**Hand-over note: satellite separation system, 15 inch launcher port**

I visited a launch integrator that flies small satellites as secondary passengers. They need a separation system that holds a satellite at four points through launch, then lets it go and pushes it off. Each unit is ordered for one mission, about 30 a year. This is a premium product: a failed release loses the satellite.

**Satellite**
- 100 kg, centre of mass up to 0.3 m above its mounting face.
- 10 g axial and 3 g lateral together. The joints mustn't open, nor in a test at 1.25 times that.
- Four flat pads, 105 mm across with a 50 mm hole, on a 355.6 mm square. We choose the fixings.
- It must leave at 0.4 to 0.65 m/s without tumbling, so all corners must let go together.
- No more than 1 kg may stay on it.

**Launcher**
- 24 bolts, 1/4-28, from the launcher's side on a 381 mm circle, the first 7.5 degrees off the axis.
- Two separate firing circuits, each 28 V, 2 A for 0.5 s. Either must release alone.
- Nine-pin D plug. They want "locked" and "released" signals.

**Limits**
- 500 x 550 mm, 105 mm high, over everything; 10.5 kg.
- 320 mm clear through the middle, for equipment under the satellite.
- Vacuum, -40 to +70 °C. No loose debris.

**On the ground**
- At least 20 test firings, reset by one technician with hand tools and no new parts.
- A stray pulse mustn't release it during handling.
- With the satellite on, hands reach only the sides and the launcher's face.

We are a precision machine shop working from bar and plate. At this volume no mould or die pays, and one fitter builds each unit.

**Design reasoning**

**1. What one corner must hold**

Axial load gives each corner 100 x 9.81 x 10 / 4 = 2.45 kN. Lateral load makes a moment of 100 x 9.81 x 3 x 0.3 = 883 N m. Its worst direction is along the diagonal, 0.503 m, which adds 1.76 kN to one corner. The worst lock sees 4.2 kN of pull, with 0.74 kN of shear.

**2. Four locks on one linkage**

A clamp band round the pads would be over 503 mm across, more than the width allows. Four separate release nuts would need 4 x 56 W at once, and one late nut would tumble the satellite. I use four mechanical locks, joined by two turning rods and a cross link, with one trigger. The plate's opening is 355.6 mm, of which 349.6 mm stay free between the rods.

The plate is 25.4 mm of 6061-T6. The pushers' stems hang 25 mm below its top, so it covers them by 0.4 mm. It is pocketed 21 mm deep from below, with a solid ring left for the launcher bolts.

**3. A lock that opens under its own load**

Three bronze dogs reach out through a cylinder and over a hard ledge inside a cup on the satellite. Three all bear whatever the tolerances, like the legs of a stool. A central plunger holds them out.

- Preload is 6.5 kN on the cup. After 4.2 kN of load and 0.3 kN from two pushers, 2 kN remains on the seat.
- The ledge slopes 40 degrees and the plunger's land 20 degrees. The plunger is pushed down with 6.5 x tan 40 x tan 20 = 2 kN, so the load itself opens the lock. Both wedges slide up to a friction of tan 20 = 0.36; the dogs carry a dry MoS2 film.
- Shared equally, each dog puts 2.17 / cos 40 = 2.8 kN on about 46 mm² of ledge, or 62 MPa.
- Three M5 screws pull the cylinder down with 6.5 + 2 = 8.5 kN, at about 0.17 x 2.83 kN x 5 mm = 2.4 N m each. They are reached from below, so preload is set and eased with the satellite on.
- A 60 degree cone takes the shear and a flat round it takes the bending. The cylinder floats 0.1 mm a side, so shear stays off the dogs.

**4. Holding 2 kN with a small spring**

Each plunger stands on a cam by a roller. The cam's top is concentric with its rod for 7 degrees to each side, so the load makes no turning moment there, only friction. At a friction of 0.1, plain rod bushes would cost 4 x 2 kN x 0.1 x 3 mm = 2.4 N m. The release spring gives 63 N x 27 mm = 1.7 N m at the end of the dwell. Rods and rollers therefore run on needles, and I estimate 0.8 N m of resistance at worst.

The rods turn 40 degrees and the plungers drop 5 mm. Between plate and cross link, 60 K of cooling makes 0.13 mm, or 1.3 degrees at the right rod, well inside the dwell. The steel rods differ from the plate by about 0.23 mm, and each cam has 0.5 mm of play at each end.

**5. A trigger that never sees the preload**

A spring-loaded slide drives the linkage with 74 N, falling to 13 N over 18 mm. A bought shape-memory pin puller blocks it. Pyrotechnic cutters would need new parts after each test; this pin springs back. At a friction of 0.3, the notch and the pin's bore resist with 0.3 x (74 + 89 + 15) = 53 N, against 110 N rated. It has two 28 V, 2 A circuits and pulls in 0.3 s.

For handling, an M3 safety screw passes through the cross link and in front of the slide's end. It holds the slide 0.3 mm off the trigger pin, so after a stray pulse the pin can return to its notch.

**6. Stopping the linkage**

A silicone buffer stops the slide within about 4 mm. I estimate up to 690 N at the left crank, 37 mm outside the last bearing: 690 x 37 / 21.2 mm³ = 1.2 GPa in the 6 mm rod. The cross link puts up to 850 N on the right rod, 35 mm outside its last bearing, which makes 1.4 GPa. The rods are therefore 100Cr6, hardened through and chromed. Each cam has two spring pins. One breaks at 1.41 kN x 6 mm = 8.5 N m, which is what I expect firing to reach; two give 16.9 N m.

**7. Pushing off straight**

Eight spring pushers, two on the outer side of each lock, go from 153 to 22 N over 20 mm. That is 8 x 87.5 N x 0.02 m = 14 J, or 0.53 m/s for 100 kg. Springs are matched within 5 %. A fork slid in from below cages each pusher for mating.

**8. Wiring**

Thirteen PTFE wires lie in the release unit, staked down, and none crosses a joint. The nine-pin connector carries firing, two switches and the bond. A four-pin one reports the trigger pin's position, which is read before the safety screw comes out.

**Making it, 30 a year**

- Plate, cover and release block: milled 6061-T6. Pocket corners suit ordinary cutters.
- Housings, cups, cylinders and caps: 7075-T6, turned, then milled. The housing's seat, cone and well share a chucking.
- Ledge rings, plungers, rollers and cams: 420 stainless, hardened and ground.
- Dogs, pusher guides and collar: phosphor bronze.
- Crank, sector and clevis: milled 420. Links, ring nuts and pusher tubes: 303 bar.
- Springs: coiled stainless wire. Buffer: cut from profile.
- Bought: pin puller, switches, connectors, needle bearings, bushes, pins and screws, in vacuum grades for flight.

**Assembly**

1. Press the dowels into the plate. Build the release unit on the bench and screw it in from below; fit the clevis.
2. Fit bearings and pushers to the housings, set these on their dowels, cage the pushers and screw the housings down.
3. Drop in the cams, push the rods through from behind and pin them. Fit crank, sector and links.
4. Push the clevis back until the trigger pin drops in. Fit the safety screw.
5. Close each lock head with its cup on the bench, lower it in and start its draw screws. Fit the cover.
6. Bolt the satellite on, tighten the draw screws in three rounds and remove the forks.

To reset, cage the pushers, ease the draw screws one turn, lower the satellite, cock, fit the safety screw, tighten and remove the forks.

**Check against the brief**

Three changes called for below are not yet in the model: it still has locks sized for 6.5 kN of preload, and it lacks both the switches that feel each cup and the pusher stops that hold with no cup on them.

- Rated load without opening: met at nominal preload only. The shear also bends each seat with 0.74 kN x 30 mm = 22 N m, and the 2 kN left holds 2 x 31 / 2 = 31 N m. A preload 15 % low leaves 1 kN, which holds 16 N m, and an edge lifts: missed until preload rises as below. The two together are to be tested.
- 1.25 times load: missed by calculation, and still to be tested. Pull alone needs 5.55 kN of the 6.5 kN, so a preload 15 % low opens the joint, and the shear's bending lifts an edge sooner: on the flat's 31 mm mean radius, the 0.95 kN left holds 0.95 x 31 / 2 = 15 N m of the 28 N m. Tightening torque alone may scatter more, so preload must be checked. Before release for making, it must rise until at least 5.55 + 2 x 28 / 31 = 7.4 kN is left after scatter, settling and cold; dogs, screws, release spring and a way to measure the force from below with hand tools have to be worked out for it.
- Plate strength: not shown; its bending between locks and launcher bolts has to be worked out before release.
- Speed: 0.53 m/s calculated, to be tested.
- Letting go together, no tumbling: to be tested. The cups pass the lock heads with as little as 0.3 mm a side, and are free only after lifting 33 mm. The satellite's tilt in that lift, from unequal springs and an off-centre mass, has to be worked out; the buyer must give its inertia and sideways centre of mass.
- Left on the satellite: met by estimate, about 0.18 kg a cup, 0.73 kg in all, or some 0.85 kg with the screws that hold them.
- Launcher bolts and satellite pads: met, with 24 threads on 381 mm, the first at 7.5 degrees, and 95 mm flanges on the 105 mm pads, each drilled for eight M5 screws and two 5 mm dowels. Cap screws stand 3 mm into the pads' holes, within 42 mm.
- Firing: met on the puller's rating, 56 W and 0.3 s of the 0.5 s, either circuit.
- Signals: partly missed. The switches read the linkage, not each cup. Each lock must get a switch that feels its cup before the first plate is cut; room and wiring have to be worked out, as all nine pins are taken.
- Size: met, 451 x 498 x 92 mm over connectors and screw heads. After release the free pushers stand 104.9 mm high, just inside the limit; tolerances can use up that 0.1 mm, so their nuts must be set to a gauge.
- Mass: met by estimate, 9.3 of 10.5 kg.
- Opening: met, 349.6 mm between the long rods for the 320 mm asked.
- Temperature: expansion in the linkage is covered; preload, buffer and puller in the cold are to be tested, as is the puller at +70 °C, where it mustn't pull unfired.
- Vacuum and debris: sliding faces are dry and nothing is cut or burnt; to be tested.
- 20 firings: to be tested, the rods first. Bare cups mustn't be fired against free pushers, as the nuts can't stop them at that speed. Either could hit the fitter, so the forks stay in for bare firings. In case a fork slips, the pushers need stops that hold even with no cup on them before any unit is built. This is missed: each stop must take 87.5 N x 0.02 m = 1.75 J, and a buffer for it, with a stem, neck and nut to match, has to be worked out. These may cost stroke and are to be tested.
- Hand reset and stray pulse: met by the layout, both to be proved on the first unit. Each pusher takes 153 N and the clevis 80 N. With the satellite on, draw screws and forks are reached from below, clevis and safety screw from the side.
- Cost: not costed.

design.py (build123d, millimetres) builds the pieces and their assembly, and ends with product, the parts list, where each made piece names the folder of its shop programs. Its other words: bodies: what moves as one, the first standing still; joins: how the copies of a body hold; joints: a tree, each at 0 in the pose drawn; after: joints that move first; holds_by: the pair that keeps a setting, or hand, or load; stops: copies that meet at the end of a range; loops: pins that close a linkage; followers: pushed along until they touch; springs: their two ends; cables: drawn only; order: each copy with the way it comes from, and how far; show: about six seconds of the product at work; stands: false if it is held, hung or bolted down; mounted: what a wall, door or bench holds; comes_out: pulls right out; pushed: stays until it is moved on; yearly: how many are made in a year; spec: the ratings, loads, sizes and flows of such a product; drives: what moves each axis; tools: tool points with their payload. Part 1 of 3:

FILE: design.py
"""Synchronised four-point satellite separation system for a 15 inch launcher port, locked."""

import math

from build123d import *


UP = (Align.CENTER, Align.CENTER, Align.MIN)
DOWN = (Align.CENTER, Align.CENTER, Align.MAX)
LEAD, EDGE = 0.4, 0.3  # lead-in chamfer and broken edge
CLEAR = {3: 3.4, 5: 5.5}  # clearance holes
PITCH = {2: 0.4, 2.5: 0.45, 3: 0.5, 4: 0.7, 5: 0.8}
TAP_DEPTH = {"foot": 12.5, "cover": 10.5, "cap": 7, "crank": 8, "draw": 15}  # blind tapped holes
TIGHT, PIN_TIGHT = 0.03, 0.02  # interference of turned shanks and of ground pins
N6, R6 = 0.01, 0.02  # seats of drawn cups in steel and in aluminium lie this far under size
ROOT_R = 0.5  # inside corners of hardened pieces
SINK_D = 6.8  # countersink for ISO 10642 M3


def polar(r, angle, centre=(0, 0)):
    return (centre[0] + r * math.cos(math.radians(angle)), centre[1] + r * math.sin(math.radians(angle)))


def tan(angle):
    return math.tan(math.radians(angle))


# ---- Bought units: needle bearings HK0609 and HK0810, and subminiature switch
ROD_BEARING_BORE = 6  # shaft diameter, inside the needles
ROD_BEARING_OD = 10  # outside diameter, once pressed in
ROD_BEARING_L = 9  # width
ROD_BEARING_NEEDLE = 1.5  # needle diameter
ROD_BEARING_N = 12  # needles
ROD_BEARING_WALL = 0.5  # cup wall
NEEDLE_BEARING_BORE = 8  # shaft diameter, inside the needles
NEEDLE_BEARING_OD = 12  # outside diameter, once pressed in
NEEDLE_BEARING_L = 10  # width
NEEDLE_BEARING_NEEDLE = 1.5  # needle diameter
NEEDLE_BEARING_N = 15  # needles
NEEDLE_BEARING_WALL = 0.5  # cup wall
SUB_MICROSWITCH_L = 19.8  # case length
SUB_MICROSWITCH_H = 10.2  # case height
SUB_MICROSWITCH_T = 6.4  # case thickness
SUB_MICROSWITCH_BELOW = 2.9  # mounting holes above the case's foot
SUB_MICROSWITCH_PITCH = 9.5  # between the mounting holes
SUB_MICROSWITCH_HOLE = 2.35  # mounting hole
SUB_MICROSWITCH_PX = -2.5  # plunger from the middle, along x
SUB_MICROSWITCH_PD = 2  # plunger diameter
SUB_MICROSWITCH_TX = [-8, 0.8, 8]  # terminals along x
SUB_MICROSWITCH_TERM_W = 3.2  # terminal width
SUB_MICROSWITCH_TERM_L = 6.4  # terminal length
SUB_MICROSWITCH_TERM_T = 0.5  # terminal thickness
SUB_MICROSWITCH_EYE = 1.6  # hole in the terminal, 0 for none
SUB_MICROSWITCH_FREE = 8.9  # actuator's top at rest, above the holes

# ---- Base plate
PLATE_T = 25.4
LOCK_XY = 177.8  # the locks stand on a 14 inch square
CORNER_R = 47.6
WAIST = 203.2
OPENING_D = 355.6
PORT_PCD, PORT_HOLES, PORT_HOLE_D = 381, 24, 7  # 15 inch ESPA port
PORT_THREAD, PORT_PITCH, PORT_THREAD_L = 6.35, 0.907, 16  # 1/4-28 UNF: the bolts come from the launcher's side and end inside the plate
REAR = LOCK_XY + CORNER_R
SHELF_X, SHELF_BLEND = (0, 132), 38  # the shelf that holds the release unit
BACK = REAR + SHELF_BLEND
TIP_R = 0.5  # the upright corners of shelf and lugs are broken
BREAK_STOP = 3  # a broken edge ends this far from a wall
LUG_T = 12.7
STOP_LUG_X, STOP_LUG_END, STOP_LUG_BLENDS = (-197, -186), 250, (12, 6)
STOP_LUG_STEP = (4, 3.5)  # width and depth of the step under the cross link's end
FLAG_HOLE = (-193.5, 244.5)  # for the lanyard of the remove-before-flight flag
GUARD_LUG_X, GUARD_LUG_END, GUARD_LUG_BLEND = (174.5, 184), 232, 3.2
GROOVE_W, GROOVE_Z = 11, 20.4  # the cross link sinks into this groove
POCKET_DEPTH, POCKET_RIM, POCKET_R = 21, 4, 6  # lightening from below
PORT_RING_D, LOCK_POCKET_D, POCKET_END_X = 410, 64, -20
NUT_WELL_D = 8  # the pushers' nuts travel in these
CAGE_W, CAGE_DEPTH, CAGE_R = 12, 6.6, (26, 39.5)  # a 1 mm fork, slid in here over its nut, cages a pusher for mating
DRAW_WELL_D = 12  # the draw screws are reached through these, with the satellite on
LOCKS = [(-LOCK_XY, LOCK_XY, 0), (LOCK_XY, LOCK_XY, 0), (-LOCK_XY, -LOCK_XY, 180), (LOCK_XY, -LOCK_XY, 180)]

# ---- Cover
COVER_X, COVER_W, COVER_FRONT, COVER_R = 100.3, 60, 184, 1.6
COVER_T = 2.5
COVER_EAR_R, COVER_GAP = 4.3, 0.2
COVER_SCREWS = [(COVER_X + side * x, y) for x, y in ((32, 236.2), (18.7, 181.8)) for side in (-1, 1)]

# ---- Locks; heights count from the plate's top
BOLT_R = 40.6  # one pattern in foot and flange
BOLT_ANGLES = (30, 70, 110, 150, 195, 250, 290, 345)
DOWEL_ANGLES, DOWEL_D = (90, 270), 5
FOOT_R, FOOT_T, FOOT_BLEND, SPOT_D = 47, 4.2, 4, 10.5
DOWEL_L, FOOT_SCREW_L = 12, 14
DOWEL_SEAT, DOWEL_DEPTH = DOWEL_D - PIN_TIGHT, DOWEL_L - FOOT_T + 1
DOWEL_FIT, DOWEL_SLOT_PLAY = DOWEL_D + 0.02, 0.3  # the foot slips over one dowel by a hole, over the other by a slot with this play each way
BODY_R, SEAT_Z = 34, 33.6
CONE_R, CONE_TOP, CONE_SLOPE = 29.1, 38, 30  # cup-and-cone seat without play
WELL_Z, WELL_D, CYLINDER_FLOAT = 16, 49, 0.1  # the cylinder floats, so that no side load reaches the dogs
FINE_PITCH, RELIEF_W, RELIEF_OVER = 1, 2, 0.2  # the ring nut's thread, and the width and depth of its relief
CAM_SLOT = (29, 18.6, 5.5)  # length, width, corner radius
ROD_Z, ROD_D = 9.5, ROD_BEARING_BORE  # h6, over its chrome
ROD_BEARING_SEAT, ROD_BEARING_AT = ROD_BEARING_OD - R6, CAM_SLOT[1] / 2 + 0.3
END_BEARING_AT = BODY_R - ROD_BEARING_L - 0.6  # a third bearing in each rear lock, next to the crank

# Three M5 draw screws at 2.4 N m pull each cylinder down with 8.5 kN: 6.5 kN on the cup and 2 kN on the plunger.
# The seat keeps 2 kN at the rated 4.2 kN and the pushers' 0.3 kN, and opens at 1.25 times the rated load only if the preload is 15 % low.
DRAW_R, DRAW_ANGLES, DRAW_HOLE_D, DRAW_SCREW_L = 20, (0, 120, 240), 5.3, 30
DRAW_WASHER = (5.3, 11, 1.2, 1.35)  # DIN 6796 M5: bore, outside, thickness, and height at 2.8 kN, 1.5 when free

FLANGE_R, FLANGE_T, TOP_Z = 47.6, 4, 63.5
SKIRT_R, SKIRT_GAP, FLANGE_BLEND = 35, 0.3, 0.8
THROAT_R, WINDOW_R, WINDOW_SPAN, WINDOW_CORNER = 26.5, 30.5, 60, 2.6
WINDOW_ANGLES = (30, 150, 270)
CHAMBER_R, CHAMBER_TOP = 30, 50.5
RING_M, RING_THREAD_TOP, RING_PILOT_D, RING_TOP, RING_PLAY = 64, 39, 62.5, 44.1, 0.04  # M64 x 1
RING_SLOT_W, RING_SLOT_DEPTH = 3, 1.2  # for a face spanner

KEY_D, KEY_L, KEY_R, KEY_Z = 3, 10, 23.3, 55.5  # this pin clocks the cup in a groove of the cylinder
KEY_GROOVE = (3.2, KEY_R - 0.5, KEY_Z - 2)  # width, radius of its floor, height of its end
KEY_SEAT = KEY_D - PIN_TIGHT

# Three dogs share the load equally and bear on whole faces: 62 MPa on the ledge, 43 MPa on the land.
# Half the ledge's slope and the land's slope are both 20 degrees, so the load opens the lock up to a friction of 0.36.
LEDGE_SLOPE, LEDGE_Z, LAND_SLOPE, LAND_H = 40, 41.5, 20, 2.5
DOG_ANGLES, DOG_Z, DOG_H, DOG_W, DOG_CHAMFER = WINDOW_ANGLES, 41, 9, 16, 1.7
DOG_TIP_R, DOG_TOP_R, DOG_KNEE, DOG_TRAVEL = 28.8, 24, (14.7, 47), 2.6
DOG_TOP = DOG_Z + DOG_H
DOG_SLOT = (DOG_W + 0.2, DOG_H + 0.15, DOG_CHAMFER - 0.1)  # width, height, corner radius

CAP_R, CAP_T, CAP_RIM = 21, 3, 1.5
CAP_SCREW_R = 18
CAP_SKIRT_R, CAP_BORE_R, CAP_FLAT_R, CAP_NOTCH_W = 26.2, 25.4, 20.6, 4
CAP_LIP_R, CAP_LIP_PLAY = 25.8, 0.5  # the lip clears a locked dog, and keeps a free one in
CAP_LIP_Z = DOG_TOP + DOG_TOP_R + CAP_LIP_PLAY - CAP_LIP_R
CYLINDER_Z, CYLINDER_HEAD_Z, CYLINDER_TOP = WELL_Z + 1, CONE_TOP + 1, TOP_Z - CAP_T
CYLINDER_R, CYLINDER_FLAT_R, BORE_D, ROOF_Z = 25.3, 20.3, 30, 56.5
PLUNGER_D, PLUNGER_DROP, PLUNGER_TOP = 29.92, 5, 54
PLUNGER_Z = WELL_Z + PLUNGER_DROP
PLUNGER_WELL_D, PLUNGER_WELL_Z, FORK_W, FORK_TOP = 16, 46, 10.4, 44
ROLLER_D, ROLLER_W, AXLE_D, AXLE_L, AXLE_BACK = 18, NEEDLE_BEARING_L, NEEDLE_BEARING_BORE, 36, 13
ROLLER_BORE, AXLE_BORE = NEEDLE_BEARING_OD - N6, AXLE_D - PIN_TIGHT
AXLE_SLOT_W, AXLE_SLOT_Z, KNOCK_OUT_D = AXLE_D + 0.1, (23.5, 39.5), 4  # the axle's long end keys the plunger in this slot
CAM_R, CAM_NOSE_R, CAM_DWELL, CAM_FLANK = 16, 2, 7, 14  # dwell to each side, and the flank's normal, in degrees
CAM_W, CAM_HUB_D, CAM_L, CAM_BORE, CAM_PIN_AT, PIN_D, PIN_L = 8, 12, 17.6, ROD_D + 0.03, 6.3, 2, 10
CAM_PINS_AT = (-CAM_PIN_AT, CAM_PIN_AT)  # a pin in each hub, for the shock of firing
CAM_PINS = [(x, y + at) for x, y, _ in LOCKS for at in CAM_PINS_AT]
ROLLER_Z = ROD_Z + CAM_R + ROLLER_D / 2

# ---- Pushers
PUSHER_R, PUSHER_ANGLE, PUSHER_D = 41, 51, 10
PUSHER_Z, PUSHER_TOP = FOOT_T + 0.4, TOP_Z - FLANGE_T
PUSHER_BORE, PUSHER_HEAD, PUSHER_STROKE = 9, 5, 20
GUIDE_D, GUIDE_COLLAR_D, GUIDE_COLLAR_T, GUIDE_TOP, GUIDE_BORE = 5, 8.4, 1.2, 24, 3.1
STEM_D, STEM_L, STEM_THREAD, STEM_Z = 3, 84, 7, -25
STUD_M, STUD_NECK_D, STUD_NECK_L = 2.5, 1.8, 1.3  # the stem's shoulder seats in the tube's head
PUSHER_WAYS = [((0 if x > 0 else 180) + side * PUSHER_ANGLE, (x, y)) for x, y, _ in LOCKS for side in (-1, 1)]
PUSHERS = [polar(PUSHER_R, *way) for way in PUSHER_WAYS]

# ---- Springs: wire, outside diameter, active coils, free length, fitted length
PLUNGER_SPRING = (1, 14, 4, 28, ROOF_Z - PLUNGER_WELL_Z)  # 18 N
PUSHER_SPRING = (1.6, 8.7, 24.5, 72.5, PUSHER_TOP - PUSHER_HEAD - FOOT_T - GUIDE_COLLAR_T)  # 153 to 22 N; eight give 100 kg 0.53 m/s

# ---- Linkage
AXIS_Z = PLATE_T + ROD_Z
ROD_L, ROD_FLATS, ROD_FLAT_L = 440, 4.4, 11
ROD_SEAT = (6.1, 4.5, 1.3)  # the hole in crank and sector: length, width, corner radius
CRANK_BACK, CRANK_T, CRANK_WEB, CRANK_SCREW_AT = 243.5, 10.7, 4.8, 7.7
ROD_END = CRANK_BACK - 0.2
CRANK_HUB_R, CRANK_LEFT, CRANK_BLEND = 7.5, -10.9, 4
CRANK_BOSS_R, CRANK_KNEE, CRANK_TAPER = 4.5, (-12.3, -7.8), 10  # the long arm
SHORT_PIN, LONG_PIN = polar(9, 220), polar(27, 263)  # the links still clear each other with the buffer 4 mm in
SECTOR_MODULE, SECTOR_TEETH, SECTOR_ARC, SECTOR_BACKLASH = 0.8, 48, (82.5, 202.5), 0.05
SECTOR_R = SECTOR_MODULE * (SECTOR_TEETH + 2) / 2
SECTOR_DISC_R, SECTOR_BOSS = 16, ((-9.5, 4.5), -11)
LINK_D, EYE_R = 10, 5.2
PIVOT_D, PIVOT_BORE, SHOULDER_HOLE, CLOSE_HOLE = 4, 4.03, 4.1, 3.1
CROSS_Y, CROSS_TONGUE, CROSS_FLAT_L = CRANK_BACK + 3, 5.8, 30
CROSS_Z = AXIS_Z + SHORT_PIN[1]
SAFETY_X, SAFETY_SEAT, SAFETY_FLAT_L = 97, 3.5, 7
SAFETY_L, SAFETY_HOLE = 30, 3.2  # it passes through the release block, and takes the slide's 74 N in double shear
DRIVE_Y, DRIVE_TONGUES, DRIVE_FLAT_L, WASHER_T = CRANK_BACK + 5, (8.2, 5), 14, 0.8
CLEVIS_PIN_X, CLEVIS_SCREW_X = -43, -32
CLEVIS_X, CLEVIS_Y, CLEVIS_Z = (-50, -29.2), (238.5, 255.7), (6.5, 28)
CLEVIS_SHOULDER, CLEVIS_HEEL, CLEVIS_CORNER = (3, 10), 3, 5
GUIDE_SCREWS = [(-46.5, 24), (-35, 24)]  # x and z; their tips run beside the cross link
CLEVIS_SLOT_W, CLEVIS_CHANNEL_W, CLEVIS_BORE_L = 5.4, 10.6, 9

# ---- Release unit, in the shelf from below
SLIDE_Y, SLIDE_Z, SLIDE_TRAVEL, SLIDE_X = 247, 12, 18, (CLEVIS_SCREW_X - 4, SAFETY_X - 3 / 2)
SLIDE_BORE, SLIDE_D, BUSH_D, BUSH_FLANGE, LATCH_BUSH_L = 6, 5.96, 8, 1, 6
COCKING_TRAVEL = 0.5  # past the safety screw, until the crank meets its lug
DRIVE_FROM = (-LOCK_XY + LONG_PIN[0], AXIS_Z + LONG_PIN[1])
DRIVE_L = math.dist(DRIVE_FROM, (CLEVIS_PIN_X, SLIDE_Z))
DRIVE_SLOPE = math.degrees(math.asin((SLIDE_Z - DRIVE_FROM[1]) / DRIVE_L))
BAY_DEPTH, BAY_GAP, BAY_R = 18.5, 0.2, 5.5
BAY_X, BAY_STEP_X, BAY_FRONTS, HATCH_BACK = (6, 118), 80, (217, 192), 237
FLOOR_T, FLOOR_END_X, FLOOR_FRONTS = 3, 129, (206, 188)
FLOOR_SCREWS = [(14, 211.5), (66, 211.5), (123.5, 195), (123.5, 257)]
BLOCK_H, WALL_T, NOSE_W, NOSE_END, BLOCK_BLEND = 18, 4.5, 12, 12, 2.6
LATCH_X, LATCH_FRONT = (80, 101), 235.5
PULLER_X, PULLER_D, PULLER_L, PULLER_M, PULLER_PITCH, PULLER_PIN_D, PULLER_STROKE = 90.5, 16, 34, 8, 0.75, 5, 4
PULLER_NOSE = SLIDE_Y - BUSH_D / 2 - LATCH_FRONT
TRIGGER_GAP = 0.3  # the safety screw holds the slide this far off the trigger pin, which so returns after a stray firing
NOTCH_X, NOTCH_W, NOTCH_PAST = PULLER_X - PULLER_PIN_D / 2 - TRIGGER_GAP, 6.2, 0.2  # the pin's notch in the slide
BUFFER_Y, BUFFER_Z, BUFFER_R = (-10, 6), (-6.5, 5.5), 1  # its section about the slide's axis, which the collar backs in full
BUFFER_BORE, BUFFER_L = 5.8, 10  # it grips the slide, and stops the linkage within 4 mm
BUFFER_X = LATCH_X[0] - SLIDE_TRAVEL - BUFFER_L  # it lands on the release block, in which the latch bush lies flush
COLLAR_L, COLLAR_PIN_AT = 13, 9.5
CREST_Y, CREST_AT, CREST_L, CREST_RAMP, CREST_BLEND = BUFFER_Y[0] - 1, 3.5, 3, 2, 3.5  # the collar's crest works the switches
COLLAR_X = BUFFER_X - COLLAR_L
RELEASE_SPRING = (1.3, 9.4, 14, 48, COLLAR_X - NOSE_END - BUSH_FLANGE)  # 74 to 13 N, twice what the preloaded locks resist at worst
SWITCH_PRESS, SWITCH_WASHER_T = 0.8, 0.3  # set within the play of the screws
SWITCH_Y = SLIDE_Y + CREST_Y + SWITCH_PRESS - SUB_MICROSWITCH_FREE
SWITCH_X = (COLLAR_X + CREST_AT + SUB_MICROSWITCH_PX, COLLAR_X + CREST_AT + SLIDE_TRAVEL - SUB_MICROSWITCH_PX)
SWITCH_SCREWS = [(x + side * SUB_MICROSWITCH_PITCH / 2, SWITCH_Y) for x in SWITCH_X for side in (-1, 1)]
PAD_Z, PAD_W = SLIDE_Z - SUB_MICROSWITCH_T / 2, 4.8
BOND_AT, BOND_Z, BOND_EYE = (21, 255.7), 7, 10.5
SOCKET_Z, DSUB_X, ROUND_X = 10.5, 56, 106
DSUB_CUTOUT, DSUB_POSTS, DSUB_FLANGE = (20.5, 11.4, 2.6), 25, (30.8, 12.5, 1)  # DE-9, IEC 60807-3
DSUB_PINS = [((k - 2) * 2.77, 1.42) for k in range(5)] + [((k - 1.5) * 2.77, -1.42) for k in range(4)]
ROUND_D, ROUND_L, ROUND_M = 14, 9, 8
ROUND_PINS = sorted(polar(2, 22.5 + 90 * k) for k in range(4))
CUP_END = 6.2  # both connectors' solder cups end this far behind the back face


def section(points):
    """Half the section of a turned piece, from corners (radius, height) or (radius, height, fillet)."""
    with BuildSketch(Plane.XZ, mode=Mode.PRIVATE) as half:
        with BuildLine():
            Polyline([p[:2] for p in points], close=True)
        make_face()
        for r, z, blend in (p for p in points if len(p) == 3):
            fillet(half.vertices().sort_by_distance((r, z, 0))[0], blend)
    return half.sketch


def span(x, y, r=0):
    """A rectangle between two x and two y."""
    with BuildSketch(mode=Mode.PRIVATE) as box:
        with Locations((sum(x) / 2, sum(y) / 2)):
            Rectangle(x[1] - x[0], y[1] - y[0])
        if r:
            fillet(box.vertices(), r)
    return box.sketch


def near(sketch, *points):
    return [sketch.vertices().sort_by_distance((x, y, 0))[0] for x, y in points]


def along(at, axis, x_dir=None):
    """A place whose z points along axis."""
    return Plane(at, x_dir or ((0, 1, 0) if axis[0] else (1, 0, 0)), axis).location


# ---------------------------------------------------------------- plate and cover


def plate_outline(inset=0):
    waist_r = (LOCK_XY**2 + (WAIST - LOCK_XY) ** 2 - CORNER_R**2) / (2 * (CORNER_R - WAIST + LOCK_XY))
    r, w = CORNER_R - inset, WAIST - inset
    a, b = polar(r, -math.degrees(math.asin(LOCK_XY / (waist_r + CORNER_R))), (LOCK_XY, LOCK_XY))
    with BuildSketch(mode=Mode.PRIVATE) as outline:
        with BuildLine():
            ThreePointArc((-b, -a), (0, -w), (b, -a))
            for side in (-1, 1):
                RadiusArc((side * b, -a), (side * a, -b), -side * r)
                ThreePointArc((side * a, -b), (side * w, 0), (side * a, b))
                RadiusArc((side * a, b), (side * LOCK_XY, LOCK_XY + r), -side * r)
            Line((-LOCK_XY, LOCK_XY + r), (LOCK_XY, LOCK_XY + r))
        make_face()
    return outline.sketch


def shelf_outline():
    with BuildSketch(mode=Mode.PRIVATE) as shelf:
        add(span((SHELF_X[0] - SHELF_BLEND, SHELF_X[1] + SHELF_BLEND), (OPENING_D / 2, BACK)))
        with Locations((SHELF_X[0] - SHELF_BLEND, BACK), (SHELF_X[1] + SHELF_BLEND, BACK)):
            Circle(SHELF_BLEND, mode=Mode.SUBTRACT)
        fillet(near(shelf, *[(x, BACK) for x in SHELF_X]), TIP_R)
    return shelf.sketch


def lug_outline():
    with BuildSketch(mode=Mode.PRIVATE) as lugs:
        add([plate_outline(), shelf_outline()])
        add([span(STOP_LUG_X, (LOCK_XY, STOP_LUG_END)), span(GUARD_LUG_X, (LOCK_XY, GUARD_LUG_END))])
        for x, blend in zip(STOP_LUG_X, STOP_LUG_BLENDS):
            fillet(near(lugs, (x, REAR)), blend)
        fillet(near(lugs, *[(x, REAR) for x in GUARD_LUG_X]), GUARD_LUG_BLEND)
        fillet(near(lugs, *[(x, STOP_LUG_END) for x in STOP_LUG_X], *[(x, GUARD_LUG_END) for x in GUARD_LUG_X]), TIP_R)
    return lugs.sketch


def lightening():
    """Pockets between the rim, the port ring and the locks' feet, and one under each lock."""
    with BuildSketch(mode=Mode.PRIVATE) as pockets:
        add(plate_outline(POCKET_RIM + POCKET_R))
        Circle(PORT_RING_D / 2 + POCKET_R, mode=Mode.SUBTRACT)
        add(span((POCKET_END_X - POCKET_R, LOCK_XY), (LOCK_XY - FOOT_R + 2 * POCKET_R, BACK)), mode=Mode.SUBTRACT)
        with Locations([lock[:2] for lock in LOCKS]):
            Circle(CORNER_R + POCKET_R, mode=Mode.SUBTRACT)
        offset(amount=POCKET_R)
        with Locations([lock[:2] for lock in LOCKS]):
            Circle(LOCK_POCKET_D / 2)
    return pockets.sketch


def bay_outline(end_x, fronts, gap):
    """The L-shaped room of the release unit, open to the back and, at the slide, to the left."""
    left, step, right = BAY_X[0] + gap, BAY_STEP_X + gap, end_x - gap
    with BuildSketch(mode=Mode.PRIVATE) as bay:
        add([span((left, right), (fronts[0] + gap, BACK)), span((step, right), (fronts[1] + gap, BACK))])
        fillet([v for v in bay.vertices() if v.Y < REAR], BAY_R)
        half = NOSE_W / 2 + BAY_GAP - gap
        add(span((SHELF_X[0] - SHELF_BLEND, NOSE_END), (SLIDE_Y - half, SLIDE_Y + half)))
        fillet(near(bay, (left, SLIDE_Y - half), (left, SLIDE_Y + half)), BLOCK_BLEND)
        add(shelf_outline(), mode=Mode.INTERSECT)
    return bay.sketch


def cover_outline(gap=0):
    ear = COVER_EAR_R + gap
    with BuildSketch(mode=Mode.PRIVATE) as cover:
        add(span((COVER_X - COVER_W / 2 - gap, COVER_X + COVER_W / 2 + gap), (COVER_FRONT - gap, COVER_SCREWS[0][1])))
        with Locations((COVER_X, COVER_SCREWS[0][1])):
            SlotCenterToCenter(COVER_SCREWS[1][0] - COVER_SCREWS[0][0], 2 * ear)
        with Locations(COVER_SCREWS[2:]):
            Circle(ear)
        fillet([v for v in cover.vertices() if abs(v.Y - COVER_FRONT + gap) < 0.01], COVER_R)
        fillet(near(cover, *[(COVER_X + side * COVER_W / 2, COVER_SCREWS[0][1] - ear) for side in (-1, 1)]), COVER_R)
        if gap:
            add(span((COVER_SCREWS[0][0] - ear, COVER_SCREWS[1][0] + ear), (COVER_SCREWS[0][1], CROSS_Y)))
    return cover.sketch


def hatch_outline():
    """The opening over the pin puller."""
    return span((BAY_STEP_X, BAY_X[1]), (BAY_FRONTS[1], HATCH_BACK), BAY_R)


def link_groove():
    return span((SHELF_X[0] - SHELF_BLEND, SHELF_X[1] + SHELF_BLEND), (CROSS_Y - GROOVE_W / 2, CROSS_Y + GROOVE_W / 2))


def lug_step():
    return span((STOP_LUG_X[1] - STOP_LUG_STEP[0], STOP_LUG_X[1] + LINK_D), (CRANK_BACK - CRANK_T - 2, STOP_LUG_END + LINK_D), GUARD_LUG_BLEND)


def cage_slots():
    with BuildSketch(mode=Mode.PRIVATE) as slots:
        with Locations([Location((*polar(sum(CAGE_R) / 2, angle, centre), 0), angle) for angle, centre in PUSHER_WAYS]):
            SlotCenterToCenter(CAGE_R[1] - CAGE_R[0], CAGE_W)
    return slots.sketch


def on_locks(radius, angles):
    return [polar(radius, angle + turn, (x, y)) for x, y, turn in LOCKS for angle in angles]


def make_base_plate():
    top = Plane.XY.offset(PLATE_T)
    with BuildPart() as plate:
        with BuildSketch():
            add([plate_outline(), shelf_outline()])
        extrude(amount=PLATE_T - LUG_T)
        extrude(top * lug_outline(), -LUG_T, dir=(0, 0, 1))
        with Locations(top):
            Hole(OPENING_D / 2)
        for outline, floor in ((link_groove(), GROOVE_Z), (lug_step(), PLATE_T - STOP_LUG_STEP[1])):
            extrude(top * outline, PLATE_T - floor, dir=(0, 0, -1), mode=Mode.SUBTRACT)
        extrude(lightening(), POCKET_DEPTH, dir=(0, 0, 1), mode=Mode.SUBTRACT)
        extrude(cage_slots(), CAGE_DEPTH, dir=(0, 0, 1), mode=Mode.SUBTRACT)
        extrude(bay_outline(BAY_X[1], BAY_FRONTS, 0), BAY_DEPTH, dir=(0, 0, 1), mode=Mode.SUBTRACT)
        extrude(bay_outline(FLOOR_END_X, FLOOR_FRONTS, 0), FLOOR_T, dir=(0, 0, 1), mode=Mode.SUBTRACT)
        levels = plate.faces().filter_by(Plane.XY).group_by(Axis.Z)
        chamfer(levels[0].edges() + levels[-1].edges(), EDGE)
        with BuildSketch(Plane.YZ.offset(BAY_X[0] + BREAK_STOP)):  # the broken edge over the connector wall
            Polygon((BACK - EDGE, BAY_DEPTH), (BACK, BAY_DEPTH), (BACK, BAY_DEPTH + EDGE), align=None)
        extrude(amount=BAY_X[1] - BAY_X[0] - 2 * BREAK_STOP, mode=Mode.SUBTRACT)
        with Locations(top):
            with PolarLocations(PORT_PCD / 2, PORT_HOLES, 180 / PORT_HOLES):
                CounterSinkHole(PORT_HOLE_D / 2, PORT_HOLE_D / 2 + LEAD, PLATE_T - PORT_THREAD_L, 90)
                Hole(PORT_THREAD / 2)  # 1/4-28 UNF
            with Locations(on_locks(BOLT_R, BOLT_ANGLES)):
                Hole(5 / 2, TAP_DEPTH["foot"])  # M5
            with Locations(on_locks(BOLT_R, DOWEL_ANGLES)):
                Hole(DOWEL_SEAT / 2, DOWEL_DEPTH)
            with Locations(PUSHERS):
                Hole(NUT_WELL_D / 2)
            with Locations(on_locks(DRAW_R, DRAW_ANGLES)):
                Hole(DRAW_WELL_D / 2)
            with Locations((SAFETY_X, CROSS_Y), *CAM_PINS):  # those under the locks vent them, and let the cam pins out
                Hole(CLEAR[3] / 2)
            with Locations(COVER_SCREWS):
                Hole(3 / 2, TAP_DEPTH["cover"])  # M3
        with Locations(along((*FLAG_HOLE, PLATE_T), (0, 0, 1)), along((*FLAG_HOLE, PLATE_T - LUG_T), (0, 0, -1))):
            CounterSinkHole(CLEAR[3] / 2, CLEAR[3] / 2 + EDGE, LUG_T, 90)
        with Locations(FLOOR_SCREWS):
            Cylinder(3 / 2, TAP_DEPTH["cover"], align=UP, mode=Mode.SUBTRACT)  # M3
        extrude(top * cover_outline(COVER_GAP), -COVER_T, dir=(0, 0, 1), mode=Mode.SUBTRACT)
        extrude(top * hatch_outline(), PLATE_T - BAY_DEPTH, dir=(0, 0, -1), mode=Mode.SUBTRACT)
    return plate.part


def make_cover():
    with BuildPart() as cover:
        extrude(Pos(-COVER_X, -COVER_FRONT) * cover_outline(), COVER_T, dir=(0, 0, 1))
        with Locations([(x - COVER_X, y - COVER_FRONT, COVER_T) for x, y in COVER_SCREWS]):
            CounterSinkHole(CLEAR[3] / 2, SINK_D / 2, counter_sink_angle=90)
    return cover.part


# ---------------------------------------------------------------- locks

CONE_TOP_R = CONE_R - (CONE_TOP - SEAT_Z) * tan(CONE_SLOPE)
HOUSING_OUTSIDE = [(CONE_TOP_R, CONE_TOP), (CONE_R, SEAT_Z), (BODY_R - LEAD, SEAT_Z), (BODY_R, SEAT_Z - LEAD),
                   (BODY_R, FOOT_T, FOOT_BLEND), (FOOT_R - LEAD, FOOT_T), (FOOT_R, FOOT_T - LEAD), (FOOT_R, 0)]
HOUSING_WELL = [(WELL_D / 2 + LEAD, CONE_TOP), (WELL_D / 2, CONE_TOP - LEAD), (WELL_D / 2, WELL_Z)]
PUSHER_ANGLES = [base + side * PUSHER_ANGLE for base in (0, 180) for side in (-1, 1)]
PUSHER_SEATS = [polar(PUSHER_R, angle) for angle in PUSHER_ANGLES]
DOWEL_HOLE_AT, DOWEL_SLOT_AT = (polar(BOLT_R, angle) for angle in DOWEL_ANGLES)


def dowel_slot():
    """Under the long rod, in line with both dowels: it clocks the housing, and takes up the error in their distance."""
    with BuildSketch(mode=Mode.PRIVATE) as slot:
        with Locations(DOWEL_SLOT_AT):
            SlotCenterToCenter(2 * DOWEL_SLOT_PLAY, DOWEL_FIT, rotation=DOWEL_ANGLES[1])
    return slot.sketch


def make_lock_housing():
    with BuildPart() as housing:
        revolve(section([*HOUSING_OUTSIDE, (0, 0), (0, WELL_Z), *HOUSING_WELL[::-1]]))
        with BuildSketch():
            RectangleRounded(*CAM_SLOT)
            with Locations([polar(DRAW_R, a) for a in DRAW_ANGLES]):
                Circle(DRAW_HOLE_D / 2)
        extrude(amount=WELL_Z, mode=Mode.SUBTRACT)
        with Locations((0, 0, FOOT_T)):
            with Locations([polar(BOLT_R, a) for a in BOLT_ANGLES]):
                Cylinder(SPOT_D / 2, FOOT_BLEND, align=UP, mode=Mode.SUBTRACT)
                Hole(CLEAR[5] / 2, FOOT_T)
            with Locations(PUSHER_SEATS):
                Cylinder(SPOT_D / 2, FOOT_BLEND, align=UP, mode=Mode.SUBTRACT)
                Hole(GUIDE_D / 2, FOOT_T)
            with Locations(DOWEL_HOLE_AT):
                Hole(DOWEL_FIT / 2, FOOT_T)
        extrude(dowel_slot(), FOOT_T + EDGE, dir=(0, 0, 1), mode=Mode.SUBTRACT)
        mouths = housing.faces().sort_by(Axis.Z)[0].inner_wires()
        chamfer([edge for at in (DOWEL_HOLE_AT, DOWEL_SLOT_AT) for edge in mouths.sort_by_distance((*at, 0))[0].edges()], LEAD)
        with Locations(along((0, FOOT_R, ROD_Z), (0, 1, 0))):
            Hole(ROD_BEARING_SEAT / 2, 2 * FOOT_R)
    return housing.part


SKIRT_Z = SEAT_Z + SKIRT_GAP
THROAT_Z = CHAMBER_TOP + CHAMBER_R - THROAT_R
CUP_PILOT_R = RING_PILOT_D / 2 + RING_PLAY
CUP_OUTSIDE = [(SKIRT_R - LEAD, SKIRT_Z), (SKIRT_R, SKIRT_Z + LEAD), (SKIRT_R, TOP_Z - FLANGE_T, FLANGE_BLEND),
               (FLANGE_R - LEAD, TOP_Z - FLANGE_T), (FLANGE_R, TOP_Z - FLANGE_T + LEAD), (FLANGE_R, TOP_Z)]


def cup_windows():
    """Three reliefs in the throat."""
    with BuildSketch(mode=Mode.PRIVATE) as windows:
        for angle in WINDOW_ANGLES:
            ends = (angle - WINDOW_SPAN / 2, angle + WINDOW_SPAN / 2)
            with BuildLine():
                Polyline(polar(WINDOW_R, ends[0]), polar(CAP_R / 2, ends[0]), polar(CAP_R / 2, ends[1]), polar(WINDOW_R, ends[1]))
                CenterArc((0, 0), WINDOW_R, ends[0], WINDOW_SPAN)
            make_face()
        fillet([v for v in windows.vertices() if math.hypot(v.X, v.Y) > THROAT_R], WINDOW_CORNER)
    return windows.sketch


def make_flanged_cup():
    with BuildPart() as cup:
        revolve(section([*CUP_OUTSIDE, (THROAT_R, TOP_Z), (THROAT_R, THROAT_Z), (CHAMBER_R, CHAMBER_TOP), (CHAMBER_R, RING_TOP),
                         (CUP_PILOT_R, RING_TOP), (CUP_PILOT_R, RING_THREAD_TOP + RELIEF_W), (RING_M / 2 + RELIEF_OVER, RING_THREAD_TOP + RELIEF_W),
                         (RING_M / 2 + RELIEF_OVER, RING_THREAD_TOP), (RING_M / 2, RING_THREAD_TOP), (RING_M / 2, SKIRT_Z + LEAD), (RING_M / 2 + LEAD, SKIRT_Z)]))
        extrude(Pos(0, 0, CHAMBER_TOP) * cup_windows(), TOP_Z - CHAMBER_TOP, dir=(0, 0, 1), mode=Mode.SUBTRACT)
        chamfer(cup.faces().sort_by(Axis.Z)[-1].edges(), EDGE)
        for angles, d in ((BOLT_ANGLES, CLEAR[5]), (DOWEL_ANGLES, DOWEL_D)):
            with Locations([(*polar(BOLT_R, a), TOP_Z) for a in angles]):
                CounterSinkHole(d / 2, CLEAR[5] / 2 + LEAD, FLANGE_T, 90)
        with Locations(along((0, SKIRT_R, KEY_Z), (0, 1, 0))):
            Hole(KEY_SEAT / 2, SKIRT_R - KEY_R)
    return cup.part


def ledge_at(r):
    return (r, LEDGE_Z + (r - THROAT_R) * tan(LEDGE_SLOPE))


def ledge_level(z):
    return (THROAT_R + (z - LEDGE_Z) / tan(LEDGE_SLOPE), z)


RING_LEDGE = [ledge_level(RING_TOP), ledge_at(THROAT_R)]
RING_OUTSIDE = [(RING_PILOT_D / 2 - EDGE, RING_TOP), (RING_PILOT_D / 2, RING_TOP - EDGE), (RING_PILOT_D / 2, RING_THREAD_TOP)]
NUT_CONE = [(CONE_R + EDGE, SEAT_Z), (CONE_R - LEAD * tan(CONE_SLOPE), SEAT_Z + LEAD), (THROAT_R, SEAT_Z + (CONE_R - THROAT_R) / tan(CONE_SLOPE))]
NUT_OUTSIDE = [(RING_PILOT_D / 2, RING_THREAD_TOP), (RING_M / 2, RING_THREAD_TOP - (RING_M - RING_PILOT_D) / 2), (RING_M / 2, SEAT_Z)]


def make_seat_ring():
    """The hard ledge on which the dogs bear."""
    with BuildPart() as ring:
        revolve(section([*RING_OUTSIDE, (THROAT_R, RING_THREAD_TOP), *RING_LEDGE[::-1]]))
    return ring.part


def make_ring_nut():
    """It clamps the seat ring in the cup. Its cone bears first and takes the shear; the preload closes its flat, which takes the bending."""
    with BuildPart() as nut:
        revolve(section([*NUT_OUTSIDE, *NUT_CONE, (THROAT_R, RING_THREAD_TOP)]))
        with Locations((0, 0, SEAT_Z)):
            Box(2 * SKIRT_R, RING_SLOT_W, RING_SLOT_DEPTH, align=UP, mode=Mode.SUBTRACT)
    return nut.part


LAND_TOP = (DOG_KNEE[0] - LAND_H * tan(LAND_SLOPE), DOG_KNEE[1] + LAND_H)
DOG_LEDGE = [ledge_level(DOG_Z), ledge_at(DOG_TIP_R)]
DOG_BEVEL = [(DOG_TIP_R, DOG_TOP - DOG_TIP_R + DOG_TOP_R), (DOG_TOP_R, DOG_TOP)]
DOG_HEEL = (DOG_KNEE[0] + DOG_KNEE[1] - DOG_Z, DOG_Z)


def make_dog():
    """On +y of the lock's axis. It bears on the ring's ledge, the plunger's land and the roof of its slot; a cup that comes down on its bevel pushes it in."""
    with BuildPart() as dog:
        with BuildSketch(Plane.XZ) as bar:
            with Locations((0, DOG_Z + DOG_H / 2)):
                Rectangle(DOG_W, DOG_H)
            chamfer(bar.vertices(), DOG_CHAMFER)
        extrude(amount=-SKIRT_R)
        revolve(section([*DOG_LEDGE, *DOG_BEVEL, (LAND_TOP[0], DOG_TOP), LAND_TOP, DOG_KNEE, DOG_HEEL]), mode=Mode.INTERSECT)
    return dog.part


CYLINDER_PILOT_R = WELL_D / 2 - CYLINDER_FLOAT
CYLINDER_HEAD = [(CYLINDER_FLAT_R, CYLINDER_TOP), (CYLINDER_R, CYLINDER_TOP - CYLINDER_R + CYLINDER_FLAT_R)]
CYLINDER_OUTSIDE = [(CYLINDER_PILOT_R - LEAD, CYLINDER_Z), (CYLINDER_PILOT_R, CYLINDER_Z + LEAD), (CYLINDER_PILOT_R, CYLINDER_HEAD_Z), (CYLINDER_R, CYLINDER_HEAD_Z + 1)]
CYLINDER_BORE = [(BORE_D / 2 + 2 * LEAD, CYLINDER_Z), (BORE_D / 2, CYLINDER_Z + 2 * LEAD), (BORE_D / 2, ROOF_Z, ROOT_R)]


def dog_slot():
    with BuildSketch(mode=Mode.PRIVATE) as slot:
        with Locations((0, DOG_TOP - DOG_SLOT[1] / 2)):
            RectangleRounded(*DOG_SLOT)
    return slot.sketch


def axle_slot():
    with BuildSketch(mode=Mode.PRIVATE) as slot:
        with Locations((0, sum(AXLE_SLOT_Z) / 2)):
            SlotOverall(AXLE_SLOT_Z[1] - AXLE_SLOT_Z[0], AXLE_SLOT_W, rotation=90)
    return slot.sketch


def key_groove():
    """Open toward the top."""
    with BuildSketch(mode=Mode.PRIVATE) as groove:
        with Locations((0, (KEY_GROOVE[2] + TOP_Z) / 2)):
            SlotOverall(TOP_Z - KEY_GROOVE[2], KEY_GROOVE[0], rotation=90)
    return groove.sketch


def make_dog_cylinder():
    with BuildPart() as cylinder:
        revolve(section([(0, CYLINDER_TOP), *CYLINDER_HEAD, *CYLINDER_OUTSIDE[::-1], *CYLINDER_BORE, (0, ROOF_Z)]))
        for angle in DOG_ANGLES:
            extrude(Rot(0, 0, angle - 90) * (Plane.XZ * dog_slot()), SKIRT_R, dir=(*polar(1, angle), 0), mode=Mode.SUBTRACT)
        extrude(Plane.XZ * axle_slot(), SKIRT_R, dir=(0, 1, 0), mode=Mode.SUBTRACT)
        extrude(Plane.XZ.offset(-KEY_GROOVE[1]) * key_groove(), CYLINDER_R, dir=(0, 1, 0), mode=Mode.SUBTRACT)
        with Locations(along((0, -CYLINDER_R, ROLLER_Z), (0, -1, 0))):
            Hole(KNOCK_OUT_D / 2, CYLINDER_R - AXLE_BACK)
        with Locations([(*polar(CAP_SCREW_R, a), CYLINDER_TOP) for a in WINDOW_ANGLES]):
            Hole(3 / 2, TAP_DEPTH["cap"])  # M3
        with Locations([(*polar(DRAW_R, a), CYLINDER_Z) for a in DRAW_ANGLES]):
            Cylinder(5 / 2, TAP_DEPTH["draw"], align=UP, mode=Mode.SUBTRACT)  # M5
    return cylinder.part


CAP_OUTSIDE = [(CAP_R - EDGE, TOP_Z), (CAP_R, TOP_Z - EDGE), (CAP_R, TOP_Z - CAP_RIM), (CAP_SKIRT_R, TOP_Z - CAP_RIM - CAP_SKIRT_R + CAP_R), (CAP_SKIRT_R, CAP_LIP_Z)]
CAP_INSIDE = [(CAP_LIP_R, CAP_LIP_Z), (CAP_BORE_R, CAP_LIP_Z + LEAD), (CAP_BORE_R, CYLINDER_TOP - CAP_BORE_R + CAP_FLAT_R), (CAP_FLAT_R, CYLINDER_TOP)]


def cap_notch():
    """The cup's key passes here."""
    return span((-CAP_NOTCH_W / 2, CAP_NOTCH_W / 2), (KEY_GROOVE[1], CHAMBER_R), 1.3)


def make_cap():
    with BuildPart() as cap:
        revolve(section([(0, TOP_Z), *CAP_OUTSIDE, *CAP_INSIDE, (0, CYLINDER_TOP)]))
        with Locations([(*polar(CAP_SCREW_R, a), TOP_Z) for a in WINDOW_ANGLES]):
            Hole(CLEAR[3] / 2, CAP_T)
        extrude(Pos(0, 0, KEY_GROOVE[2]) * cap_notch(), TOP_Z - KEY_GROOVE[2], dir=(0, 0, 1), mode=Mode.SUBTRACT)
    return cap.part


LAND_FOOT = (PLUNGER_D / 2, DOG_KNEE[1] - (PLUNGER_D / 2 - DOG_KNEE[0]) / tan(LAND_SLOPE))
NECK_R = LAND_TOP[0] - DOG_TRAVEL
PLUNGER_NECK = [(NECK_R - LEAD, PLUNGER_TOP), (NECK_R, PLUNGER_TOP - LEAD), (NECK_R, LAND_TOP[1] + LAND_TOP[0] - NECK_R)]


def make_plunger():
    with BuildPart() as plunger:
        revolve(section([*PLUNGER_NECK, LAND_TOP, LAND_FOOT, (PLUNGER_D / 2, PLUNGER_Z + LEAD), (PLUNGER_D / 2 - LEAD, PLUNGER_Z), (0, PLUNGER_Z), (0, PLUNGER_WELL_Z),
                         (PLUNGER_WELL_D / 2, PLUNGER_WELL_Z, ROOT_R), (PLUNGER_WELL_D / 2, PLUNGER_TOP - LEAD), (PLUNGER_WELL_D / 2 + LEAD, PLUNGER_TOP)]))
        with BuildSketch(Plane.YZ):
            add(span((-FORK_W / 2, FORK_W / 2), (WELL_Z, FORK_TOP), ROOT_R))
        extrude(amount=BORE_D, both=True, mode=Mode.SUBTRACT)
        with Locations(along((0, BORE_D / 2, ROLLER_Z), (0, 1, 0))):
            Hole(AXLE_BORE / 2, BORE_D)
    return plunger.part


def make_roller():
    with BuildPart() as roller:
        Cylinder(ROLLER_D / 2, ROLLER_W, align=UP)
        Cylinder(ROLLER_BORE / 2, ROLLER_W, align=UP, mode=Mode.SUBTRACT)
        chamfer(roller.edges().filter_by(GeomType.CIRCLE), EDGE)
    return roller.part


def cam_outline():
    nose = polar(CAM_R - CAM_NOSE_R, 90 - CAM_DWELL)
    base_r = (CAM_R - CAM_NOSE_R) * math.cos(math.radians(90 - CAM_DWELL - CAM_FLANK)) + CAM_NOSE_R
    with BuildSketch(mode=Mode.PRIVATE) as lobe:
        with BuildLine():
            CenterArc((0, 0), CAM_R, 90, -CAM_DWELL)
            CenterArc(nose, CAM_NOSE_R, CAM_FLANK, 90 - CAM_DWELL - CAM_FLANK)
            Line(polar(CAM_NOSE_R, CAM_FLANK, nose), polar(base_r, CAM_FLANK))
            CenterArc((0, 0), base_r, -90, 90 + CAM_FLANK)
            mirror(about=Plane.YZ)
        make_face()
    return lobe.sketch


def make_cam():
    with BuildPart() as cam:
        extrude(cam_outline(), CAM_W / 2, both=True)
        Cylinder(CAM_HUB_D / 2, CAM_L)
        fillet([e for e in cam.edges().filter_by(GeomType.CIRCLE) if abs(e.radius - CAM_HUB_D / 2) < 0.01 and abs(e.center().Z) < CAM_L / 2 - 1], ROOT_R)
        Cylinder(CAM_BORE / 2, CAM_L, mode=Mode.SUBTRACT)
        with Locations([along((0, CAM_HUB_D / 2, at), (0, 1, 0)) for at in CAM_PINS_AT]):
            Hole(PIN_D / 2, CAM_HUB_D)
    return cam.part


# ---------------------------------------------------------------- pushers and springs

PUSHER_L = PUSHER_TOP - PUSHER_Z


def make_pusher_tube():
    with BuildPart() as tube:
        Cylinder(PUSHER_D / 2, PUSHER_L, align=UP)
        chamfer(tube.edges().sort_by(Axis.Z)[-1], 2 * LEAD)
        Cylinder(PUSHER_BORE / 2, PUSHER_L - PUSHER_HEAD, align=UP, mode=Mode.SUBTRACT)
        Cylinder(STUD_M / 2, PUSHER_L, align=UP, mode=Mode.SUBTRACT)  # M2.5
    return tube.part


STUD_Z = PUSHER_TOP - PUSHER_HEAD - STEM_Z
STUD_TIP = [(STUD_M / 2 - LEAD, STEM_L), (STUD_M / 2, STEM_L - LEAD)]


def make_pusher_stem():
    """M3 for the nut below, M2.5 for the tube above."""
    with BuildPart() as stem:
        revolve(section([(0, STEM_L), *STUD_TIP, (STUD_M / 2, STUD_Z + STUD_NECK_L), (STUD_NECK_D / 2, STUD_Z + STUD_NECK_L), (STUD_NECK_D / 2, STUD_Z),
                         (STEM_D / 2, STUD_Z), (STEM_D / 2, LEAD), (STEM_D / 2 - LEAD, 0), (0, 0)]))
    return stem.part


GUIDE_SHANK_R = (GUIDE_D + TIGHT) / 2
GUIDE_SHANK = [(GUIDE_SHANK_R - EDGE, 0), (GUIDE_SHANK_R, EDGE), (GUIDE_SHANK_R, FOOT_T), (GUIDE_COLLAR_D / 2, FOOT_T)]
GUIDE_COLUMN = [(GUIDE_D / 2 - LEAD, GUIDE_TOP), (GUIDE_D / 2, GUIDE_TOP - LEAD), (GUIDE_D / 2, FOOT_T + GUIDE_COLLAR_T), (GUIDE_COLLAR_D / 2, FOOT_T + GUIDE_COLLAR_T)]


def make_pusher_guide():
    with BuildPart() as guide:
        revolve(section([(GUIDE_BORE / 2, 0), *GUIDE_SHANK, *GUIDE_COLUMN[::-1], (GUIDE_BORE / 2, GUIDE_TOP)]))
    return guide.part


def coil(wire, outside, coils, free, fitted):
    with BuildPart() as spring:
        Cylinder(outside / 2, fitted, align=UP)
        Cylinder(outside / 2 - wire, fitted, align=UP, mode=Mode.SUBTRACT)
    return spring.part


def make_plunger_spring():
    return coil(*PLUNGER_SPRING)


def make_pusher_spring():
    return coil(*PUSHER_SPRING)


def make_release_spring():
    return coil(*RELEASE_SPRING)


# ---------------------------------------------------------------- linkage

ROD_SCREW_AT = ROD_END - CRANK_BACK + CRANK_SCREW_AT
ROD_PINS_AT = [ROD_END - y + at for y in (LOCK_XY, -LOCK_XY) for at in CAM_PINS_AT]

def make_long_rod():
    """Along x from the crank's end."""
    with BuildPart() as rod:
        with BuildSketch(Plane.YZ):
            Circle(ROD_D / 2)
        extrude(amount=ROD_L)
        chamfer(rod.edges().filter_by(GeomType.CIRCLE), LEAD)
        with BuildSketch(Plane.XZ):
            with Locations([(0, side * (ROD_FLATS + ROD_D) / 2) for side in (-1, 1)]):
                RectangleRounded(2 * ROD_FLAT_L, ROD_D, ROOT_R)
        extrude(amount=ROD_D, both=True, mode=Mode.SUBTRACT)
        with Locations((ROD_SCREW_AT, 0, ROD_D / 2)):
            Hole(CLOSE_HOLE / 2, ROD_D)
        with Locations([(x, 0, ROD_D / 2) for x in ROD_PINS_AT]):
            Hole(PIN_D / 2, ROD_D)
    return rod.part


def crank_outline():
    with BuildSketch(mode=Mode.PRIVATE) as crank:
        with BuildLine():
            stop_x = LONG_PIN[0] - CRANK_BOSS_R
            Polyline((stop_x, LONG_PIN[1]), (stop_x, CRANK_KNEE[0]), (CRANK_LEFT, CRANK_KNEE[1]), (CRANK_LEFT, CRANK_HUB_R),
                     (CRANK_HUB_R, CRANK_HUB_R), polar(CRANK_BOSS_R, -CRANK_TAPER, LONG_PIN))
            CenterArc(LONG_PIN, CRANK_BOSS_R, 180, 180 - CRANK_TAPER)
        make_face()
        fillet([v for v in crank.vertices() if v.Y > LONG_PIN[1] + 1], CRANK_BLEND)
    return crank.sketch


def make_crank():
    """Its back lies on z = 0, the rod's axis is z."""
    with BuildPart() as crank:
        extrude(crank_outline(), CRANK_T, dir=(0, 0, 1))
        with BuildSketch(Plane.XY.offset(CRANK_WEB)):  # the shelf on which the rod's flat lies
            add(span((-SECTOR_R, SECTOR_R), (-ROD_FLATS / 2, SECTOR_R)))
        extrude(amount=CRANK_T, mode=Mode.SUBTRACT)
        extrude(rod_seat(), CRANK_WEB, dir=(0, 0, 1), mode=Mode.SUBTRACT)
        with Locations((*SHORT_PIN, CRANK_T), (*LONG_PIN, CRANK_T)):
            Hole(3 / 2)  # M3
        with Locations(along((0, -ROD_FLATS / 2, CRANK_SCREW_AT), (0, 1, 0))):
            Cylinder(3 / 2, TAP_DEPTH["crank"], align=DOWN, mode=Mode.SUBTRACT)  # M3
    return crank.part


def rod_seat():
    """The hole that takes the rod's flatted end."""
    with BuildSketch(mode=Mode.PRIVATE) as seat:
        RectangleRounded(*ROD_SEAT)
    return seat.sketch


def sector_blank():
    """A disc that rises along two tangents to the toothed arc."""
    start, end = SECTOR_ARC
    lead = math.degrees(math.acos(SECTOR_DISC_R / SECTOR_R))
    with BuildSketch(mode=Mode.PRIVATE) as blank:
        with BuildLine():
            CenterArc((0, 0), SECTOR_R, start, end - start)
            Line(polar(SECTOR_R, end), polar(SECTOR_DISC_R, end + lead))
            CenterArc((0, 0), SECTOR_DISC_R, end + lead, 360 - (end - start) - 2 * lead)
            Line(polar(SECTOR_DISC_R, start - lead), polar(SECTOR_R, start))
        make_face()
    return blank.sketch


def sector_boss():
    return span(SECTOR_BOSS[0], (SECTOR_BOSS[1], -ROD_FLATS / 2), 1)


def tooth_gap():
    """One involute gap, 20 degrees, on +x."""
    pitch_r = SECTOR_MODULE * SECTOR_TEETH / 2
    base_r, root_r = pitch_r * math.cos(math.radians(20)), pitch_r - 1.25 * SECTOR_MODULE

    def involute(r):
        angle = math.acos(base_r / r)
        return math.degrees(math.tan(angle) - angle)

    half = math.degrees((math.pi * SECTOR_MODULE / 2 + SECTOR_BACKLASH) / (2 * pitch_r)) - involute(pitch_r)
    flank = [polar(r, half + involute(r)) for r in (root_r, pitch_r, SECTOR_R + 0.2)]
    with BuildSketch(mode=Mode.PRIVATE) as gap:
        with BuildLine():
            ThreePointArc(flank)
            Line(flank[0], (flank[0][0], 0))
            Line(flank[-1], (flank[-1][0], 0))
            mirror(about=Plane.XZ)
        make_face()
    return gap.sketch


def make_reset_sector():
    """The right rod's crank. A thumb on its teeth helps that rod home while the clevis is pushed back."""
    with BuildPart() as sector:
        with BuildSketch():
            add(sector_blank())
            with PolarLocations(0, SECTOR_TEETH, 180 / SECTOR_TEETH):
                add(tooth_gap(), mode=Mode.SUBTRACT)
            add(rod_seat(), mode=Mode.SUBTRACT)
        extrude(amount=CRANK_WEB)
        extrude(sector_boss(), CRANK_T, dir=(0, 0, 1))
        with Locations((*SHORT_PIN, CRANK_T)):
            Hole(3 / 2)  # M3
        with Locations(along((0, -ROD_FLATS / 2, CRANK_SCREW_AT), (0, 1, 0))):
            Cylinder(3 / 2, LINK_D, align=DOWN, mode=Mode.SUBTRACT)  # M3
    return sector.part


def link_outline(length):
    """Rounds both eyes, on a radius a little over the bar's."""
    with BuildSketch(mode=Mode.PRIVATE) as outline:
        with Locations((length / 2, 0)):
            SlotOverall(length + LINK_D, 2 * EYE_R)
    return outline.sketch


def link(length, tongues, flat_l):
    """A round bar along x from its first pivot, with a tongue at each end; the pivots lie along z."""
    with BuildPart() as bar:
        with BuildSketch(Plane.YZ.offset(-LINK_D / 2)):
            Circle(LINK_D / 2)
        extrude(amount=length + LINK_D)
        extrude(link_outline(length), LINK_D, both=True, mode=Mode.INTERSECT)
        for end, tongue in zip((-LINK_D / 2, length + LINK_D / 2), tongues):
            with Locations([(end, 0, side * (tongue + LINK_D) / 2) for side in (-1, 1)]):
                Box(2 * flat_l, LINK_D, LINK_D, mode=Mode.SUBTRACT)
        with Locations((0, 0, LINK_D / 2), (length, 0, LINK_D / 2)):
            Hole(PIVOT_BORE / 2, LINK_D)
    return bar.part


SAFETY_AT = SAFETY_X + LOCK_XY - SHORT_PIN[0]


def make_cross_link():
    with BuildPart() as cross:
        add(link(2 * LOCK_XY, (CROSS_TONGUE, CROSS_TONGUE), CROSS_FLAT_L))
        with Locations(along((SAFETY_AT, SAFETY_SEAT, 0), (0, 1, 0))):
            Box(SAFETY_FLAT_L, LINK_D, LINK_D, align=UP, mode=Mode.SUBTRACT)
            Hole(3 / 2, LINK_D)  # M3
    return cross.part


def make_drive_link():
    return link(DRIVE_L, DRIVE_TONGUES, DRIVE_FLAT_L)


CLEVIS_AT = (CLEVIS_PIN_X, SLIDE_Y, SLIDE_Z)
CLEVIS_SEAT = CLEVIS_Y[1] + 0.1 - 10  # where the pivot screw's shoulder seats


def clevis_side():
    (x0, x1), (z0, z1) = ([x - CLEVIS_PIN_X for x in CLEVIS_X], [z - SLIDE_Z for z in CLEVIS_Z])
    with BuildSketch(mode=Mode.PRIVATE) as side:
        Polygon((x0, z1), (x0, z0 + CLEVIS_HEEL), (x0 + CLEVIS_HEEL, z0), (x1, z0), (x1, z1 - CLEVIS_SHOULDER[1]), (x1 - CLEVIS_SHOULDER[0], z1), align=None)
    return side.sketch


def make_clevis():
    """About the pivot and the slide's axis. Its cheeks straddle the cross link and keep the slide from turning."""
    (x0, x1), (y0, y1) = ([x - CLEVIS_PIN_X for x in CLEVIS_X], [y - SLIDE_Y for y in CLEVIS_Y])
    with BuildPart() as clevis:
        extrude(Plane.XZ.offset(-y1) * clevis_side(), y1 - y0, dir=(0, -1, 0))
        with BuildSketch():
            with Locations((x0, DRIVE_Y - SLIDE_Y)):
                SlotCenterToCenter(2 * (LINK_D / 2 - x0), CLEVIS_SLOT_W)
            Polygon((x1 - CLEVIS_CORNER, y0), (x1, y0), (x1, y0 + CLEVIS_CORNER), align=None)
        extrude(amount=CLEVIS_Z[1], both=True, mode=Mode.SUBTRACT)
        with Locations((0, CROSS_Y - SLIDE_Y, GROOVE_Z - SLIDE_Z)):
            Box(2 * x1, CLEVIS_CHANNEL_W, LINK_D, align=UP, mode=Mode.SUBTRACT)
        with Locations(along((x1, 0, 0), (1, 0, 0))):
            Cylinder(SLIDE_BORE / 2, CLEVIS_BORE_L, align=DOWN, mode=Mode.SUBTRACT)
            with Locations((0, 0, -CLEVIS_BORE_L)):  # the drill's point breaks into the slot
                Cone(0, SLIDE_BORE / 2, 0.3 * SLIDE_BORE, align=DOWN, mode=Mode.SUBTRACT)
        with Locations(along((0, y1, 0), (0, 1, 0))):
            Hole(3 / 2, y1 - y0)  # M3
            Hole(SHOULDER_HOLE / 2, CLEVIS_Y[1] - DRIVE_Y)
            with Locations((CLEVIS_SCREW_X - CLEVIS_PIN_X, 0)):
                Hole(CLOSE_HOLE / 2, y1 - y0)
        with Locations([along((x - CLEVIS_PIN_X, y1, z - SLIDE_Z), (0, 1, 0)) for x, z in GUIDE_SCREWS]):
            Hole(3 / 2, CLEVIS_Y[1] - CROSS_Y)  # M3
    return clevis.part


# ---------------------------------------------------------------- release unit

SLIDE_L = SLIDE_X[1] - SLIDE_X[0]


def slide_notch():
    start = NOTCH_X - SLIDE_X[0]
    return span((start, start + NOTCH_W), (-SLIDE_D, NOTCH_PAST), ROOT_R)
